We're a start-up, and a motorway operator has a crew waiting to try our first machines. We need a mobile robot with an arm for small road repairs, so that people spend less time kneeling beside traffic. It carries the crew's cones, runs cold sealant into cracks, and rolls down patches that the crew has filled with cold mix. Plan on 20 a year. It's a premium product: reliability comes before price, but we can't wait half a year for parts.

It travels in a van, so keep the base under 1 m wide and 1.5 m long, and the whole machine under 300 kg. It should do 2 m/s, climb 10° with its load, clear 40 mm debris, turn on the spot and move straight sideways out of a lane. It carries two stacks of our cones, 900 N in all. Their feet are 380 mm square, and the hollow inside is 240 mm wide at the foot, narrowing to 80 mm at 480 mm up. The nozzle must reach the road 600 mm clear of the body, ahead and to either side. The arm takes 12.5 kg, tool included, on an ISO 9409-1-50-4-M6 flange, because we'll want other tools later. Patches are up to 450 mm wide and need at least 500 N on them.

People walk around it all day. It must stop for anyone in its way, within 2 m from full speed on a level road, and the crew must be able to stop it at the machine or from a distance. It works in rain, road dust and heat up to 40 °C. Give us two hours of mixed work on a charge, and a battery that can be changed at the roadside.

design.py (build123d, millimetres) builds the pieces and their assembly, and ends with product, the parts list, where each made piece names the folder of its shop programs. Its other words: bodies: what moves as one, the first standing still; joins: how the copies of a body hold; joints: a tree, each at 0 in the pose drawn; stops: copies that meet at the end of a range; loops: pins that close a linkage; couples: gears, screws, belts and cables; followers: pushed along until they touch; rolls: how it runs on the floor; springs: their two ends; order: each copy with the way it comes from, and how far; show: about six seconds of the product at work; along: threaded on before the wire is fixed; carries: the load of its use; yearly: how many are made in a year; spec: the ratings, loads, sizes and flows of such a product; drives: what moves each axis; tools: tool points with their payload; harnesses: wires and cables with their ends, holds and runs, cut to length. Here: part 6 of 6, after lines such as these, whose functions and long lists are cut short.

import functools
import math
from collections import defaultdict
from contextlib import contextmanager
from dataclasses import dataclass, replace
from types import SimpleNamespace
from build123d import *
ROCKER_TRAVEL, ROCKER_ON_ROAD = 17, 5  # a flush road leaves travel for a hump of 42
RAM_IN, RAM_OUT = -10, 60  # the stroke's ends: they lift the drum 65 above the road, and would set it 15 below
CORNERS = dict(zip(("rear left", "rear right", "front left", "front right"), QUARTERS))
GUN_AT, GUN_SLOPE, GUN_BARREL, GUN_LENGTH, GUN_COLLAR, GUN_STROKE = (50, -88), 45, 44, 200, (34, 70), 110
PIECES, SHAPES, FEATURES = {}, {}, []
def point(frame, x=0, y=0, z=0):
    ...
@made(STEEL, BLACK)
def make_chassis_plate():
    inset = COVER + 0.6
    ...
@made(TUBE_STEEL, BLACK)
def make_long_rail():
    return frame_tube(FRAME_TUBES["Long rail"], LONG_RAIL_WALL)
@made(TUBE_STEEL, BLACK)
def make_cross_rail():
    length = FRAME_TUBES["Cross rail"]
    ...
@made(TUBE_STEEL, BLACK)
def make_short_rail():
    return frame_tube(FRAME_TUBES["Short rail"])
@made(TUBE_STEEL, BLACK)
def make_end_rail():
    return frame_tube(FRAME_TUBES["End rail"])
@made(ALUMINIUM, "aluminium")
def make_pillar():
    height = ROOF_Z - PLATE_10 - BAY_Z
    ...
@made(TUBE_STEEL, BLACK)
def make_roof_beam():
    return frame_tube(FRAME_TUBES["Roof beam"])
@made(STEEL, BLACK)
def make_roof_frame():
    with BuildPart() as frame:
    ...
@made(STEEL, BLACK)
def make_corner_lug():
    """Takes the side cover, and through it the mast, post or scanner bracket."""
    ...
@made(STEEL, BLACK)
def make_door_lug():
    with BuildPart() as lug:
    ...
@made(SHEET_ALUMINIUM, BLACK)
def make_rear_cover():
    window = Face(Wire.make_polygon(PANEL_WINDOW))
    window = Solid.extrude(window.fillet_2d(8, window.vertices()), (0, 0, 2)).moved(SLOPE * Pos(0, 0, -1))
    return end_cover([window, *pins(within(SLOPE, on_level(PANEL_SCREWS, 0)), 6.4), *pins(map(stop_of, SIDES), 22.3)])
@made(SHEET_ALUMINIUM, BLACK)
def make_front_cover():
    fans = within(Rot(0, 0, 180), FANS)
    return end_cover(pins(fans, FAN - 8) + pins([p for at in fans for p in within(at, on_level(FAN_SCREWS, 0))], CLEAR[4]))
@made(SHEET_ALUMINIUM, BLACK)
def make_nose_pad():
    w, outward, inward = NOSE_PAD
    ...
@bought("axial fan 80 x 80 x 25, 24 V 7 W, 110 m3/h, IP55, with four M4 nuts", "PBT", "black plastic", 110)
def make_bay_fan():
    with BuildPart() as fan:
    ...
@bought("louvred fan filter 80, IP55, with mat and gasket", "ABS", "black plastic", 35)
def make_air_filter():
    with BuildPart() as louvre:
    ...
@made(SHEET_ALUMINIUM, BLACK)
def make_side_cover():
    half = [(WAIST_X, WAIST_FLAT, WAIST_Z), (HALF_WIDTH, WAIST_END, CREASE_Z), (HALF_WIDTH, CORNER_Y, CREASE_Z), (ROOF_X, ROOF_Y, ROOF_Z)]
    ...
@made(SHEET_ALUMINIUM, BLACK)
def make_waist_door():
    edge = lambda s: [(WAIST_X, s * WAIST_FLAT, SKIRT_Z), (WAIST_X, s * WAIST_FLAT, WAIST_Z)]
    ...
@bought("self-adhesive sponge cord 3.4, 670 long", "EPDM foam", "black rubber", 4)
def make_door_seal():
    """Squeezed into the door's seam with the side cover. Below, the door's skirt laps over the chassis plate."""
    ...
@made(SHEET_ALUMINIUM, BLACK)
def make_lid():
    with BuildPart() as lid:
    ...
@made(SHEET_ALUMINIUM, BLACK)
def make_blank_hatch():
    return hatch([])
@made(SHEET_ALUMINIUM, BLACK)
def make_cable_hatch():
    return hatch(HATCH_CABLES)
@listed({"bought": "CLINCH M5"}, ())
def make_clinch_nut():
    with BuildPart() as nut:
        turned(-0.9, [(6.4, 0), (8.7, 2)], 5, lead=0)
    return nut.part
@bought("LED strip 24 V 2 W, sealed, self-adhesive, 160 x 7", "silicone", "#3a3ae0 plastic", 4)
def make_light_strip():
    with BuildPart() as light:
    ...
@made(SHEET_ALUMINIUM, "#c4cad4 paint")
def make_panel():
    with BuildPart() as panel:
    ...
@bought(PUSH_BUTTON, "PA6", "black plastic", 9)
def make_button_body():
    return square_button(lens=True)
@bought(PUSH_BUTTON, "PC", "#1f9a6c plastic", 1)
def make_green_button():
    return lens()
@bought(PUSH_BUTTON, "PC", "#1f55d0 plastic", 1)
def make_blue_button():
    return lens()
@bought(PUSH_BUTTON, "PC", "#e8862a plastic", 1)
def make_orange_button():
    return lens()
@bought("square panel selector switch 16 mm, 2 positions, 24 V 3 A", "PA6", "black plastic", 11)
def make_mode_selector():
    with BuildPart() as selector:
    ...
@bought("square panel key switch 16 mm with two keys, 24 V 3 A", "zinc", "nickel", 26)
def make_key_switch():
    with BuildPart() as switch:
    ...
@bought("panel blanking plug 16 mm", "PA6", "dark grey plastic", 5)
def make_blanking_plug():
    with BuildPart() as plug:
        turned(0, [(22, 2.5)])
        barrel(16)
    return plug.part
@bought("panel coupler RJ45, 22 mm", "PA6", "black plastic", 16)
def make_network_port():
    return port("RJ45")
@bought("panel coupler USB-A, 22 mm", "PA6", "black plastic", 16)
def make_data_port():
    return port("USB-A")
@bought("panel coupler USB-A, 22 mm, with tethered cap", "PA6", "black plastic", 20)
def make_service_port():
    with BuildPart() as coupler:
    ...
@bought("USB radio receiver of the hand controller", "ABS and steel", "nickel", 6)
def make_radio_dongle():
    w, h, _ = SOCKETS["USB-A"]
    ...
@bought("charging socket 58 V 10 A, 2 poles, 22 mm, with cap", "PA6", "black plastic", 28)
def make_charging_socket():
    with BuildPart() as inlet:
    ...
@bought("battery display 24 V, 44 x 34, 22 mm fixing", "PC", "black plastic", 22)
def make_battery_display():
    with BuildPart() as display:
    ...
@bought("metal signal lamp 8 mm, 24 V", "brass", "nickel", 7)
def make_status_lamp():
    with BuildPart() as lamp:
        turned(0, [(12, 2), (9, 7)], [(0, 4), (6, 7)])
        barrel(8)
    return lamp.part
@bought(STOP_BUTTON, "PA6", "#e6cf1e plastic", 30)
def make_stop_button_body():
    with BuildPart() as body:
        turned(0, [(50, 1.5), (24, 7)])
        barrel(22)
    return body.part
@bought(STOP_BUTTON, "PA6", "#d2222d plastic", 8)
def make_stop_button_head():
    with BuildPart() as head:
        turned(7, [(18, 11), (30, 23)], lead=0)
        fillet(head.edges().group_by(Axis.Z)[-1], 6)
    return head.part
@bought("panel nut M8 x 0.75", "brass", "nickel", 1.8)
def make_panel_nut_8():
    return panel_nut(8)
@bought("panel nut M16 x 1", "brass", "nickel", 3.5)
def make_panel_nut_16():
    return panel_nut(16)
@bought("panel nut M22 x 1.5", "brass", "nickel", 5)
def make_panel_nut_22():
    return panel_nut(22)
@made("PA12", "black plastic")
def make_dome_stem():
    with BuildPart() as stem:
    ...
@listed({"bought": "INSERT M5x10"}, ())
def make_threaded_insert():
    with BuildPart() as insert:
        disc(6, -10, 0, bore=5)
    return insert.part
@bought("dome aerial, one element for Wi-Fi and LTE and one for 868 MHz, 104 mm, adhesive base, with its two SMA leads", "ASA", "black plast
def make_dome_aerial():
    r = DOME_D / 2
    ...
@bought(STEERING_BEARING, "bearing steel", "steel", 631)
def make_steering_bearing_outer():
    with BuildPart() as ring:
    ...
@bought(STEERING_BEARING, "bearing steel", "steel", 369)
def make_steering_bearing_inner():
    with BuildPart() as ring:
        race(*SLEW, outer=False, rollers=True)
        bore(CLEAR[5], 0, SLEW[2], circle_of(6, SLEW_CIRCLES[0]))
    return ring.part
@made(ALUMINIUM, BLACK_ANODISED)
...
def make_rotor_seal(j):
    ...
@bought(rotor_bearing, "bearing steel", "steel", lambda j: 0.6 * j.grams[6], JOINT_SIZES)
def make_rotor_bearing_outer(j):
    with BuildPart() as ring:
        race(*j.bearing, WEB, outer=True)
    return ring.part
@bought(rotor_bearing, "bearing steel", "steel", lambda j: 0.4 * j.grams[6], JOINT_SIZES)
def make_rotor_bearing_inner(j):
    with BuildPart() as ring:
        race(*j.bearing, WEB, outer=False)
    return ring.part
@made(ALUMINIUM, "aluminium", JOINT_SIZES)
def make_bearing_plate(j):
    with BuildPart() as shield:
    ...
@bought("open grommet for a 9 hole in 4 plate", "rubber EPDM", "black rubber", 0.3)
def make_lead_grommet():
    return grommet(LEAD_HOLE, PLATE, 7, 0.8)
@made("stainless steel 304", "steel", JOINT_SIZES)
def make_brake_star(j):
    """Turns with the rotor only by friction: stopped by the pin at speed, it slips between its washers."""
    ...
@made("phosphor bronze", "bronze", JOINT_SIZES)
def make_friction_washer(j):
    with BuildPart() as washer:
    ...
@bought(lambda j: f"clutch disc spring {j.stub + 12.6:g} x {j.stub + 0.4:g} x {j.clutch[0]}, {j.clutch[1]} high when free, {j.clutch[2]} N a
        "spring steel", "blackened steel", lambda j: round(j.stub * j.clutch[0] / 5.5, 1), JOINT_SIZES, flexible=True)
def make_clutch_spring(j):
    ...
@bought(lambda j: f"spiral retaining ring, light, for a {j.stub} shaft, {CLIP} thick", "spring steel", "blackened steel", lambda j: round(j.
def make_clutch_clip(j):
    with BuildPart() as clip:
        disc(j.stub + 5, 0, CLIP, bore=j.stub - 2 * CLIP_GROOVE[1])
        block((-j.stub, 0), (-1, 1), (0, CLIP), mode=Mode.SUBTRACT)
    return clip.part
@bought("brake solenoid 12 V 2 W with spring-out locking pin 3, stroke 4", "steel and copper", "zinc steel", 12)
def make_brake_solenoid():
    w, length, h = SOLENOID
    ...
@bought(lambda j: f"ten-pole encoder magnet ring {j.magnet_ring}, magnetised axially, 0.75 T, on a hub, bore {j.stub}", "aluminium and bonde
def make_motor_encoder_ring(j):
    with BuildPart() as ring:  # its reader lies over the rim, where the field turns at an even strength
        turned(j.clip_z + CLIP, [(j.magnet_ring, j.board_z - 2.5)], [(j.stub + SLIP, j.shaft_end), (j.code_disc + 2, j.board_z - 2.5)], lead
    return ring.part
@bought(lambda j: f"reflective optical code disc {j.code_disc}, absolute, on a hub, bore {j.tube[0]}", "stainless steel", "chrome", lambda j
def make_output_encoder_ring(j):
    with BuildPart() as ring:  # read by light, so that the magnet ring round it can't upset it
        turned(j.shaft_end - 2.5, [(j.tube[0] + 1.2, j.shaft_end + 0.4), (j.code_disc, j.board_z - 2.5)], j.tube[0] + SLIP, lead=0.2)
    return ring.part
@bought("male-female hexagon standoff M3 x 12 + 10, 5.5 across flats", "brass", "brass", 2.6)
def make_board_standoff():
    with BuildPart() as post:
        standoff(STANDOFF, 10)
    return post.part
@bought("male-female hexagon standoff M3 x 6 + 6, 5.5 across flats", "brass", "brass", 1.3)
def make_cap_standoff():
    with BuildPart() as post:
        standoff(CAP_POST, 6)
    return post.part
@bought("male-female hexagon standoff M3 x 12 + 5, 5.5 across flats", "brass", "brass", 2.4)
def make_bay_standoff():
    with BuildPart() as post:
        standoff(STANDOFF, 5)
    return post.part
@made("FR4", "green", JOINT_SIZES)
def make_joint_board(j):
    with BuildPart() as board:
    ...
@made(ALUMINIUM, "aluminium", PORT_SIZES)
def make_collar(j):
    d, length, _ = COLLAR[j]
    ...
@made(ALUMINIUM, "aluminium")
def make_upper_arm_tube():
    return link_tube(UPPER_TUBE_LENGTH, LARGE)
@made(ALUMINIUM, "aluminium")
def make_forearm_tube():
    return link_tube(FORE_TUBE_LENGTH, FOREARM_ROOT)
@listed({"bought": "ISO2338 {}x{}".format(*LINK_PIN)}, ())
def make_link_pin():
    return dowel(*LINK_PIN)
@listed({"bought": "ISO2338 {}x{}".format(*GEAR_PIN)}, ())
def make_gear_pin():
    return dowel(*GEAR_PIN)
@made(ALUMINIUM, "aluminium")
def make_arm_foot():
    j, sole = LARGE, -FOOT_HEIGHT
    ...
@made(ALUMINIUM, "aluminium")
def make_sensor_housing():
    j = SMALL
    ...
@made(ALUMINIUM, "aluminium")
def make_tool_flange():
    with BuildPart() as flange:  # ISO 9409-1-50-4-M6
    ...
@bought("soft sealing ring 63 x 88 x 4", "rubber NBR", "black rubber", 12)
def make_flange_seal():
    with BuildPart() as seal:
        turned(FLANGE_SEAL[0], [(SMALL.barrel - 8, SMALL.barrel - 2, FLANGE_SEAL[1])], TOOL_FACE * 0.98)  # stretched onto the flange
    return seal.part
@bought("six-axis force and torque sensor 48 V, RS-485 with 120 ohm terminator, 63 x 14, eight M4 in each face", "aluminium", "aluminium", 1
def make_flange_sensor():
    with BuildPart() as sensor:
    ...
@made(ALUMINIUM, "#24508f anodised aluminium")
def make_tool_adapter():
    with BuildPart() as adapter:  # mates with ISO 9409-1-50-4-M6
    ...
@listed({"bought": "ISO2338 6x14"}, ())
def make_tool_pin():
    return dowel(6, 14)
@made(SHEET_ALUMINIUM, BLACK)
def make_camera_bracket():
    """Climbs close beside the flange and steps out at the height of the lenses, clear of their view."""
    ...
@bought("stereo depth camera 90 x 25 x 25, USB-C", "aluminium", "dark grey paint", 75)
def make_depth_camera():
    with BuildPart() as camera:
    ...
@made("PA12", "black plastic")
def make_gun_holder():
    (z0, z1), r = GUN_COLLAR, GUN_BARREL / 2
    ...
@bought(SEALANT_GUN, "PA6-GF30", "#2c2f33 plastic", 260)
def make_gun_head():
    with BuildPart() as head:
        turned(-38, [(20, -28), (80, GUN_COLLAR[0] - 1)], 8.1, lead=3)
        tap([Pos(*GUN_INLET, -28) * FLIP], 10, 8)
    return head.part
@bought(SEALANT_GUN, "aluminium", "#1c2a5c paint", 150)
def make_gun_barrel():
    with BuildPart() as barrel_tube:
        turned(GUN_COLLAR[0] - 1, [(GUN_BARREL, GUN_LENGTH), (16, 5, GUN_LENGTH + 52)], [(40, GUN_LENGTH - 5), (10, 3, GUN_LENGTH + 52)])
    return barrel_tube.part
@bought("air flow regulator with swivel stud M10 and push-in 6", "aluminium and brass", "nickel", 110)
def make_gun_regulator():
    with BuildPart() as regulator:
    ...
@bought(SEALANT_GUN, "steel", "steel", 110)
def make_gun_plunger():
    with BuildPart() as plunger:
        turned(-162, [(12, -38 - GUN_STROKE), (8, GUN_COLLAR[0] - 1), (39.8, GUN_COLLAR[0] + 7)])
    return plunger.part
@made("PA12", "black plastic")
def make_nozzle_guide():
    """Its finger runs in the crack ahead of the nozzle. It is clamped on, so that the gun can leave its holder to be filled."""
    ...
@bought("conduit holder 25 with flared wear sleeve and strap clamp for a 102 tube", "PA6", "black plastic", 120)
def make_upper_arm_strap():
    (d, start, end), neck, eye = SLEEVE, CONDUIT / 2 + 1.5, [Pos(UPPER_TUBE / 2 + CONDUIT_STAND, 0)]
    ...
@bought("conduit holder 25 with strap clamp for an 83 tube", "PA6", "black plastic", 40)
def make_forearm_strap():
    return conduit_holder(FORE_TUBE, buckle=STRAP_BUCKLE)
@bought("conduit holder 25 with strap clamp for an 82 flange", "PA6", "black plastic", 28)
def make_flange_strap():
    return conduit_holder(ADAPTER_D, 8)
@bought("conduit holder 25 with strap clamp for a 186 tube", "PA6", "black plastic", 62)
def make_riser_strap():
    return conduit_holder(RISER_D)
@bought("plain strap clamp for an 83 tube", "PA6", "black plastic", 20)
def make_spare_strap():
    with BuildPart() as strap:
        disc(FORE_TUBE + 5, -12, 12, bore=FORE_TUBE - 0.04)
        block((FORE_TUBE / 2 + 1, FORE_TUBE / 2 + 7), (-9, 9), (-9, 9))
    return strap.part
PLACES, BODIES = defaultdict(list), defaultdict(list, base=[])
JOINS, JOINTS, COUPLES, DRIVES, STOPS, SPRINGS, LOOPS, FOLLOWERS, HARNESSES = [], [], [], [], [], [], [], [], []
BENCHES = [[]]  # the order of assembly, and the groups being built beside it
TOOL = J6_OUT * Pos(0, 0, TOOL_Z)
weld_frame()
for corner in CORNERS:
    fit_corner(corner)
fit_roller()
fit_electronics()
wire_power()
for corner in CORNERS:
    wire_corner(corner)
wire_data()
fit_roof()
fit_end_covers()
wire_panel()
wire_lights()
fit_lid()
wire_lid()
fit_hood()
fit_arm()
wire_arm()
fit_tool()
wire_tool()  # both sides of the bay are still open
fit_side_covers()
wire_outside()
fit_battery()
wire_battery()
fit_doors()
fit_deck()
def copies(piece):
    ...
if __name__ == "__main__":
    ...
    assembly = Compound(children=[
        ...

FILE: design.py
        *copies("Front cover"),  # Front cover
        *copies("Bay fan"),  # Bay fan
        *copies("Button screw M4x16"),  # Button screw M4x16
        *copies("Lid"),  # Lid
        *copies("Grommet"),  # Grommet
        *copies("Stop rail"),  # Stop rail
        *copies("Rail plug"),  # Rail plug
        *copies("Compressor"),  # Compressor
        *copies("Valve bracket"),  # Valve bracket
        *copies("Cap screw M4x8"),  # Cap screw M4x8
        *copies("Air regulator"),  # Air regulator
        *copies("Air valve"),  # Air valve
        *copies("Button screw M5x10"),  # Button screw M5x10
        *copies("Pedestal base"),  # Pedestal base
        *copies("Pedestal column"),  # Pedestal column
        *copies("Pedestal head"),  # Pedestal head
        *copies("Foot pin"),  # Foot pin
        *copies("Pedestal washer"),  # Pedestal washer
        *copies("Cap screw M8x30"),  # Cap screw M8x30
        *copies("Arm riser"),  # Arm riser
        *copies("Riser strap"),  # Riser strap
        *copies("Compressor hood"),  # Compressor hood
        *copies("Arm foot"),  # Arm foot
        *copies("Foot washer"),  # Foot washer
        *copies("Cap screw M8x70"),  # Cap screw M8x70
        *copies("Large housing"),  # Large housing
        *copies("Large stator"),  # Large stator
        *copies("Large rotor shaft"),  # Large rotor shaft
        *copies("Large rotor seal"),  # Large rotor seal
        *copies("Large rotor"),  # Large rotor
        *copies("Large rotor bearing outer"),  # Large rotor bearing outer
        *copies("Large rotor bearing inner"),  # Large rotor bearing inner
        *copies("Large bearing plate"),  # Large bearing plate
        *copies("Lead grommet"),  # Lead grommet
        *copies("Brake solenoid"),  # Brake solenoid
        *copies("Cap screw M2.5x5"),  # Cap screw M2.5x5
        *copies("Board standoff"),  # Board standoff
        *copies("Large friction washer"),  # Large friction washer
        *copies("Large brake star"),  # Large brake star
        *copies("Large clutch spring"),  # Large clutch spring
        *copies("Large clutch clip"),  # Large clutch clip
        *copies("Large motor encoder ring"),  # Large motor encoder ring
        *copies("Large wave generator"),  # Large wave generator
        *copies("Gear pin"),  # Gear pin
        *copies("Large circular spline"),  # Large circular spline
        *copies("Large gear spacer"),  # Large gear spacer
        *copies("Large flexspline"),  # Large flexspline
        *copies("Large output bearing outer"),  # Large output bearing outer
        *copies("Large output bearing inner"),  # Large output bearing inner
        *copies("Cap screw M5x65"),  # Cap screw M5x65
        *copies("Large output flange"),  # Large output flange
        *copies("Large cable tube"),  # Large cable tube
        *copies("Cap screw M8x40"),  # Cap screw M8x40
        *copies("Large output encoder ring"),  # Large output encoder ring
        *copies("Large edge bush"),  # Large edge bush
        *copies("Large joint board"),  # Large joint board
        *copies("Cap standoff"),  # Cap standoff
        *copies("Countersunk screw M4x12"),  # Countersunk screw M4x12
        *copies("Large band"),  # Large band
        *copies("Large collar"),  # Large collar
        *copies("Upper arm tube"),  # Upper arm tube
        *copies("Upper arm strap"),  # Upper arm strap
        *copies("Medium collar"),  # Medium collar
        *copies("Link pin"),  # Link pin
        *copies("Medium housing"),  # Medium housing
        *copies("Medium stator"),  # Medium stator
        *copies("Medium rotor shaft"),  # Medium rotor shaft
        *copies("Medium rotor seal"),  # Medium rotor seal
        *copies("Medium rotor"),  # Medium rotor
        *copies("Medium rotor bearing outer"),  # Medium rotor bearing outer
        *copies("Medium rotor bearing inner"),  # Medium rotor bearing inner
        *copies("Medium bearing plate"),  # Medium bearing plate
        *copies("Medium friction washer"),  # Medium friction washer
        *copies("Medium brake star"),  # Medium brake star
        *copies("Medium clutch spring"),  # Medium clutch spring
        *copies("Medium clutch clip"),  # Medium clutch clip
        *copies("Medium motor encoder ring"),  # Medium motor encoder ring
        *copies("Medium wave generator"),  # Medium wave generator
        *copies("Medium circular spline"),  # Medium circular spline
        *copies("Medium gear spacer"),  # Medium gear spacer
        *copies("Medium flexspline"),  # Medium flexspline
        *copies("Medium output bearing outer"),  # Medium output bearing outer
        *copies("Medium output bearing inner"),  # Medium output bearing inner
        *copies("Cap screw M4x55"),  # Cap screw M4x55
        *copies("Medium output flange"),  # Medium output flange
        *copies("Medium cable tube"),  # Medium cable tube
        *copies("Cap screw M6x35"),  # Cap screw M6x35
        *copies("Medium output encoder ring"),  # Medium output encoder ring
        *copies("Medium edge bush"),  # Medium edge bush
        *copies("Medium joint board"),  # Medium joint board
        *copies("Medium band"),  # Medium band
        *copies("Elbow"),  # Elbow
        *copies("Forearm root collar"),  # Forearm root collar
        *copies("Forearm tube"),  # Forearm tube
        *copies("Forearm strap"),  # Forearm strap
        *copies("Spare strap"),  # Spare strap
        *copies("Small collar"),  # Small collar
        *copies("Forearm root band"),  # Forearm root band
        *copies("Small housing"),  # Small housing
        *copies("Small stator"),  # Small stator
        *copies("Small rotor shaft"),  # Small rotor shaft
        *copies("Small rotor seal"),  # Small rotor seal
        *copies("Small rotor"),  # Small rotor
        *copies("Small rotor bearing outer"),  # Small rotor bearing outer
        *copies("Small rotor bearing inner"),  # Small rotor bearing inner
        *copies("Small bearing plate"),  # Small bearing plate
        *copies("Small friction washer"),  # Small friction washer
        *copies("Small brake star"),  # Small brake star
        *copies("Small clutch spring"),  # Small clutch spring
        *copies("Small clutch clip"),  # Small clutch clip
        *copies("Small motor encoder ring"),  # Small motor encoder ring
        *copies("Small wave generator"),  # Small wave generator
        *copies("Small circular spline"),  # Small circular spline
        *copies("Small gear spacer"),  # Small gear spacer
        *copies("Small flexspline"),  # Small flexspline
        *copies("Small output bearing outer"),  # Small output bearing outer
        *copies("Small output bearing inner"),  # Small output bearing inner
        *copies("Cap screw M3x12"),  # Cap screw M3x12
        *copies("Cap screw M3x16"),  # Cap screw M3x16
        *copies("Cap screw M3x25"),  # Cap screw M3x25
        *copies("Cap screw M3x50"),  # Cap screw M3x50
        *copies("Small output flange"),  # Small output flange
        *copies("Small cable tube"),  # Small cable tube
        *copies("Cap screw M5x30"),  # Cap screw M5x30
        *copies("Small output encoder ring"),  # Small output encoder ring
        *copies("Small edge bush"),  # Small edge bush
        *copies("Small joint board"),  # Small joint board
        *copies("Countersunk screw M3x10"),  # Countersunk screw M3x10
        *copies("Small band"),  # Small band
        *copies("Wrist 2 housing"),  # Wrist 2 housing
        *copies("Sensor housing"),  # Sensor housing
        *copies("Flange sensor"),  # Flange sensor
        *copies("Tool flange"),  # Tool flange
        *copies("Countersunk screw M4x20"),  # Countersunk screw M4x20
        *copies("Flange seal"),  # Flange seal
        *copies("Large cap gasket"),  # Large cap gasket
        *copies("Large cap"),  # Large cap
        *copies("Medium cap gasket"),  # Medium cap gasket
        *copies("Medium cap"),  # Medium cap
        *copies("Small cap gasket"),  # Small cap gasket
        *copies("Small cap"),  # Small cap
        *copies("Tool pin"),  # Tool pin
        *copies("Tool adapter"),  # Tool adapter
        *copies("Flange strap"),  # Flange strap
        *copies("Countersunk screw M6x25"),  # Countersunk screw M6x25
        *copies("Camera bracket"),  # Camera bracket
        *copies("Depth camera"),  # Depth camera
        *copies("Gun holder"),  # Gun holder
        *copies("Gun head"),  # Gun head
        *copies("Gun barrel"),  # Gun barrel
        *copies("Gun plunger"),  # Gun plunger
        *copies("Gun regulator"),  # Gun regulator
        *copies("Cap screw M5x25"),  # Cap screw M5x25
        *copies("Nozzle guide"),  # Nozzle guide
        *copies("Side cover"),  # Side cover
        *copies("Cable hatch"),  # Cable hatch
        *copies("Hatch grommet"),  # Hatch grommet
        *copies("Blank hatch"),  # Blank hatch
        *copies("Blind grommet"),  # Blind grommet
        *copies("Mast foot"),  # Mast foot
        *copies("Button screw M5x20"),  # Button screw M5x20
        *copies("Mast"),  # Mast
        *copies("Antenna base"),  # Antenna base
        *copies("Antenna radome"),  # Antenna radome
        *copies("Post bracket"),  # Post bracket
        *copies("Button screw M5x12"),  # Button screw M5x12
        *copies("Scanner bracket"),  # Scanner bracket
        *copies("Scanner guard"),  # Scanner guard
        *copies("Scanner body"),  # Scanner body
        *copies("Scanner window"),  # Scanner window
        *copies("Front post"),  # Front post
        *copies("Cap screw M8x16"),  # Cap screw M8x16
        *copies("Battery drawer"),  # Battery drawer
        *copies("Battery pad"),  # Battery pad
        *copies("Battery"),  # Battery
        *copies("Battery strap"),  # Battery strap
        *copies("Drawer plunger"),  # Drawer plunger
        *copies("Waist door"),  # Waist door
        *copies("Door seal"),  # Door seal
        *copies("Deck foot"),  # Deck foot
        *copies("Deck subplate"),  # Deck subplate
        *copies("Deck frame"),  # Deck frame
        *copies("Countersunk screw M8x60"),  # Countersunk screw M8x60
        *copies("Deck spacer"),  # Deck spacer
        *copies("Deck"),  # Deck
        *copies("Cross fin"),  # Cross fin
        *copies("Length fin"),  # Length fin
        *copies("Tack"),  # Tack
        *copies("Deck handle"),  # Deck handle
        *copies("Cap screw M6x16"),  # Cap screw M6x16
    ])

STEER, LIFT = [f"{name} steering" for name in CORNERS], [f"{side} roller lift" for side in RAMS]

product = {
    "name": "Road-maintenance mobile manipulator",
    "yearly": 20,
    "pieces": {name: PIECES[name] for name in PLACES},
    "bodies": BODIES,
    # Screws get thread locker, and the fixed covers' seams a bead of sealant; neither is drawn
    "joins": JOINS,
    "joints": JOINTS,
    "stops": STOPS,
    "loops": LOOPS,
    "couples": COUPLES,
    "followers": FOLLOWERS,
    "springs": SPRINGS,
    "drives": DRIVES,
    "tools": [{"on": "Tool flange-1", "at": point(TOOL), "payload_kg": 11.2}],  # 12.5 kg with adapter, gun and camera
    "rolls": {"along": [0, 1, 0], "wheels": [[f"{name} wheel", f"Tyre-{k}"] for k, name in enumerate(CORNERS, 1)]},
    "carries": [{"on": ["Deck-1"], "newtons": 900}],
    # Supply rails
    #   +48V: battery, 30 Ah, by the Battery lead to the power switch, which the key turns on by the Key lead; from there through two
    #   contactors, two 30 A fuses and both Main leads to the base board: 4 x 12.3 A for the wheels' rated power, 10 A for the arm and 2.5 for the compressor.
    #   What the motors give back and the battery can't take, the switch's chopper sends by the Resistor leads to the brake resistor.
    #   If that overheats, its switch opens the Thermal switch lead, and the safety relay stops the robot on its wheel brakes.
    #   +48V_1 to _4: a 20 A fuse each, by the corner's supply to its motor drive. +48V_ARM: 15 A fuse, by the Arm supply to the arm controller,
    #   which holds the arm to 10 A, so that a joint gives its full torque or its full speed; J3's board fuses the wrist at 5 A.
    #   +48V_AIR: 7.5 A fuse, by the Compressor lead; the battery gives its 12 A start.
    #   +24V: 400 W converter (16.7 A, of which 11.6 are used), fed ahead of the contactors; fused on the base board as +24V_LOGIC, _AUX, _HOLD and _RELAY.
    #   The last two go by the Contact lead through the safety relay, and come back as +24V_BRAKES and _SAFE (air valve, and the rams' bridge, limited to 2.7 A).
    #   +12V and +3V3: made on each board for its own gates and logic. +5V: made in each motor drive for its sensors.
    # Loads and sensors
    #   Hub motor and its Hall sensors: the corner's drive, channel 1, by the wheel lead. Wheel brake: that drive's brake output, by the brake lead.
    #   Each ends at a socket in the steering hub; from there, hub lead and coil lead come away with the wheel unit.
    #   Steering motor and its encoder: channel 2, by the steering lead. The bus leads bring each drive CAN, safe torque off and both 24 V rails.
    #   Arm motors and brakes: the board in each joint, by its motor and brake leads; both encoders are read on that board. The seven
    #   bus harnesses carry 48 V and a twisted RS-485 pair from the arm controller through every joint to the flange sensor; these two terminate it.
    #   Rams, compressor, air valve, lights and lamps: the base board's bridge and switches, each by its own lead. Keys: its inputs.
    #   Fans: +24V_LOGIC, in the front lights' harness. Camera, inertial unit and satellite receiver: the computer's USB.
    #   Scanners, arm controller and panel ports: the router. The scanners' safety outputs reach the safety relay by their supply and the Safety lead.
    #   The same leads take its field choice back. While the arm controller's two ARM_UP contacts report the arm above the scan plane, the drive field
    #   covers the 1.3 m stop. When they open, the relay takes the drives' torque, lets the wheel brakes fall, and chooses the work field, which spares the arm's zone.
    #   Radio stop: the safety relay's receiver, by the Stop aerial lead from the dome.
    #   Both stop buttons lie in both channels of the Stop circuit. With no software between, the safety relay at once takes the drives' torque,
    #   lets the wheel brakes fall, cuts rams and valve, and opens the arm controller's stop input by the Arm stop lead; after 1 s,
    #   with the arm at rest, it drops the contactors by the Contactor lead, and with them the compressor. The blue key resets it by the Reset lead.
    "harnesses": HARNESSES,
    "order": BENCHES[0],
    "show": [
        {"move": {"roll": 400}, "seconds": 1.2},
        {"move": {"J1": 15, "J2": -57.8, "J3": -6.5, "J4": -42.5, "J5": 47, "J6": -25}, "seconds": 1.5},
        {"move": {"J1": 50, "J2": -62.2, "J3": -2, "J4": -67.5, "J5": 38.5, "J6": 15, "plunger": GUN_STROKE}, "seconds": 1.8},
        {"move": {"J1": 0, "J2": 0, "J3": 0, "J4": 0, "J5": 0, "J6": 0, **dict.fromkeys(LIFT, RAM_OUT), "roller springing": ROCKER_ON_ROAD}, "seconds": 1.5},
        {"move": {"roll": 1100}, "seconds": 1.5},
        {"move": {**dict.fromkeys(LIFT, 0), "roller springing": 0, **dict.fromkeys(STEER, 90)}, "seconds": 1.2},
    ],
    "spec": {"grams": 240000, "volts": 48},
}
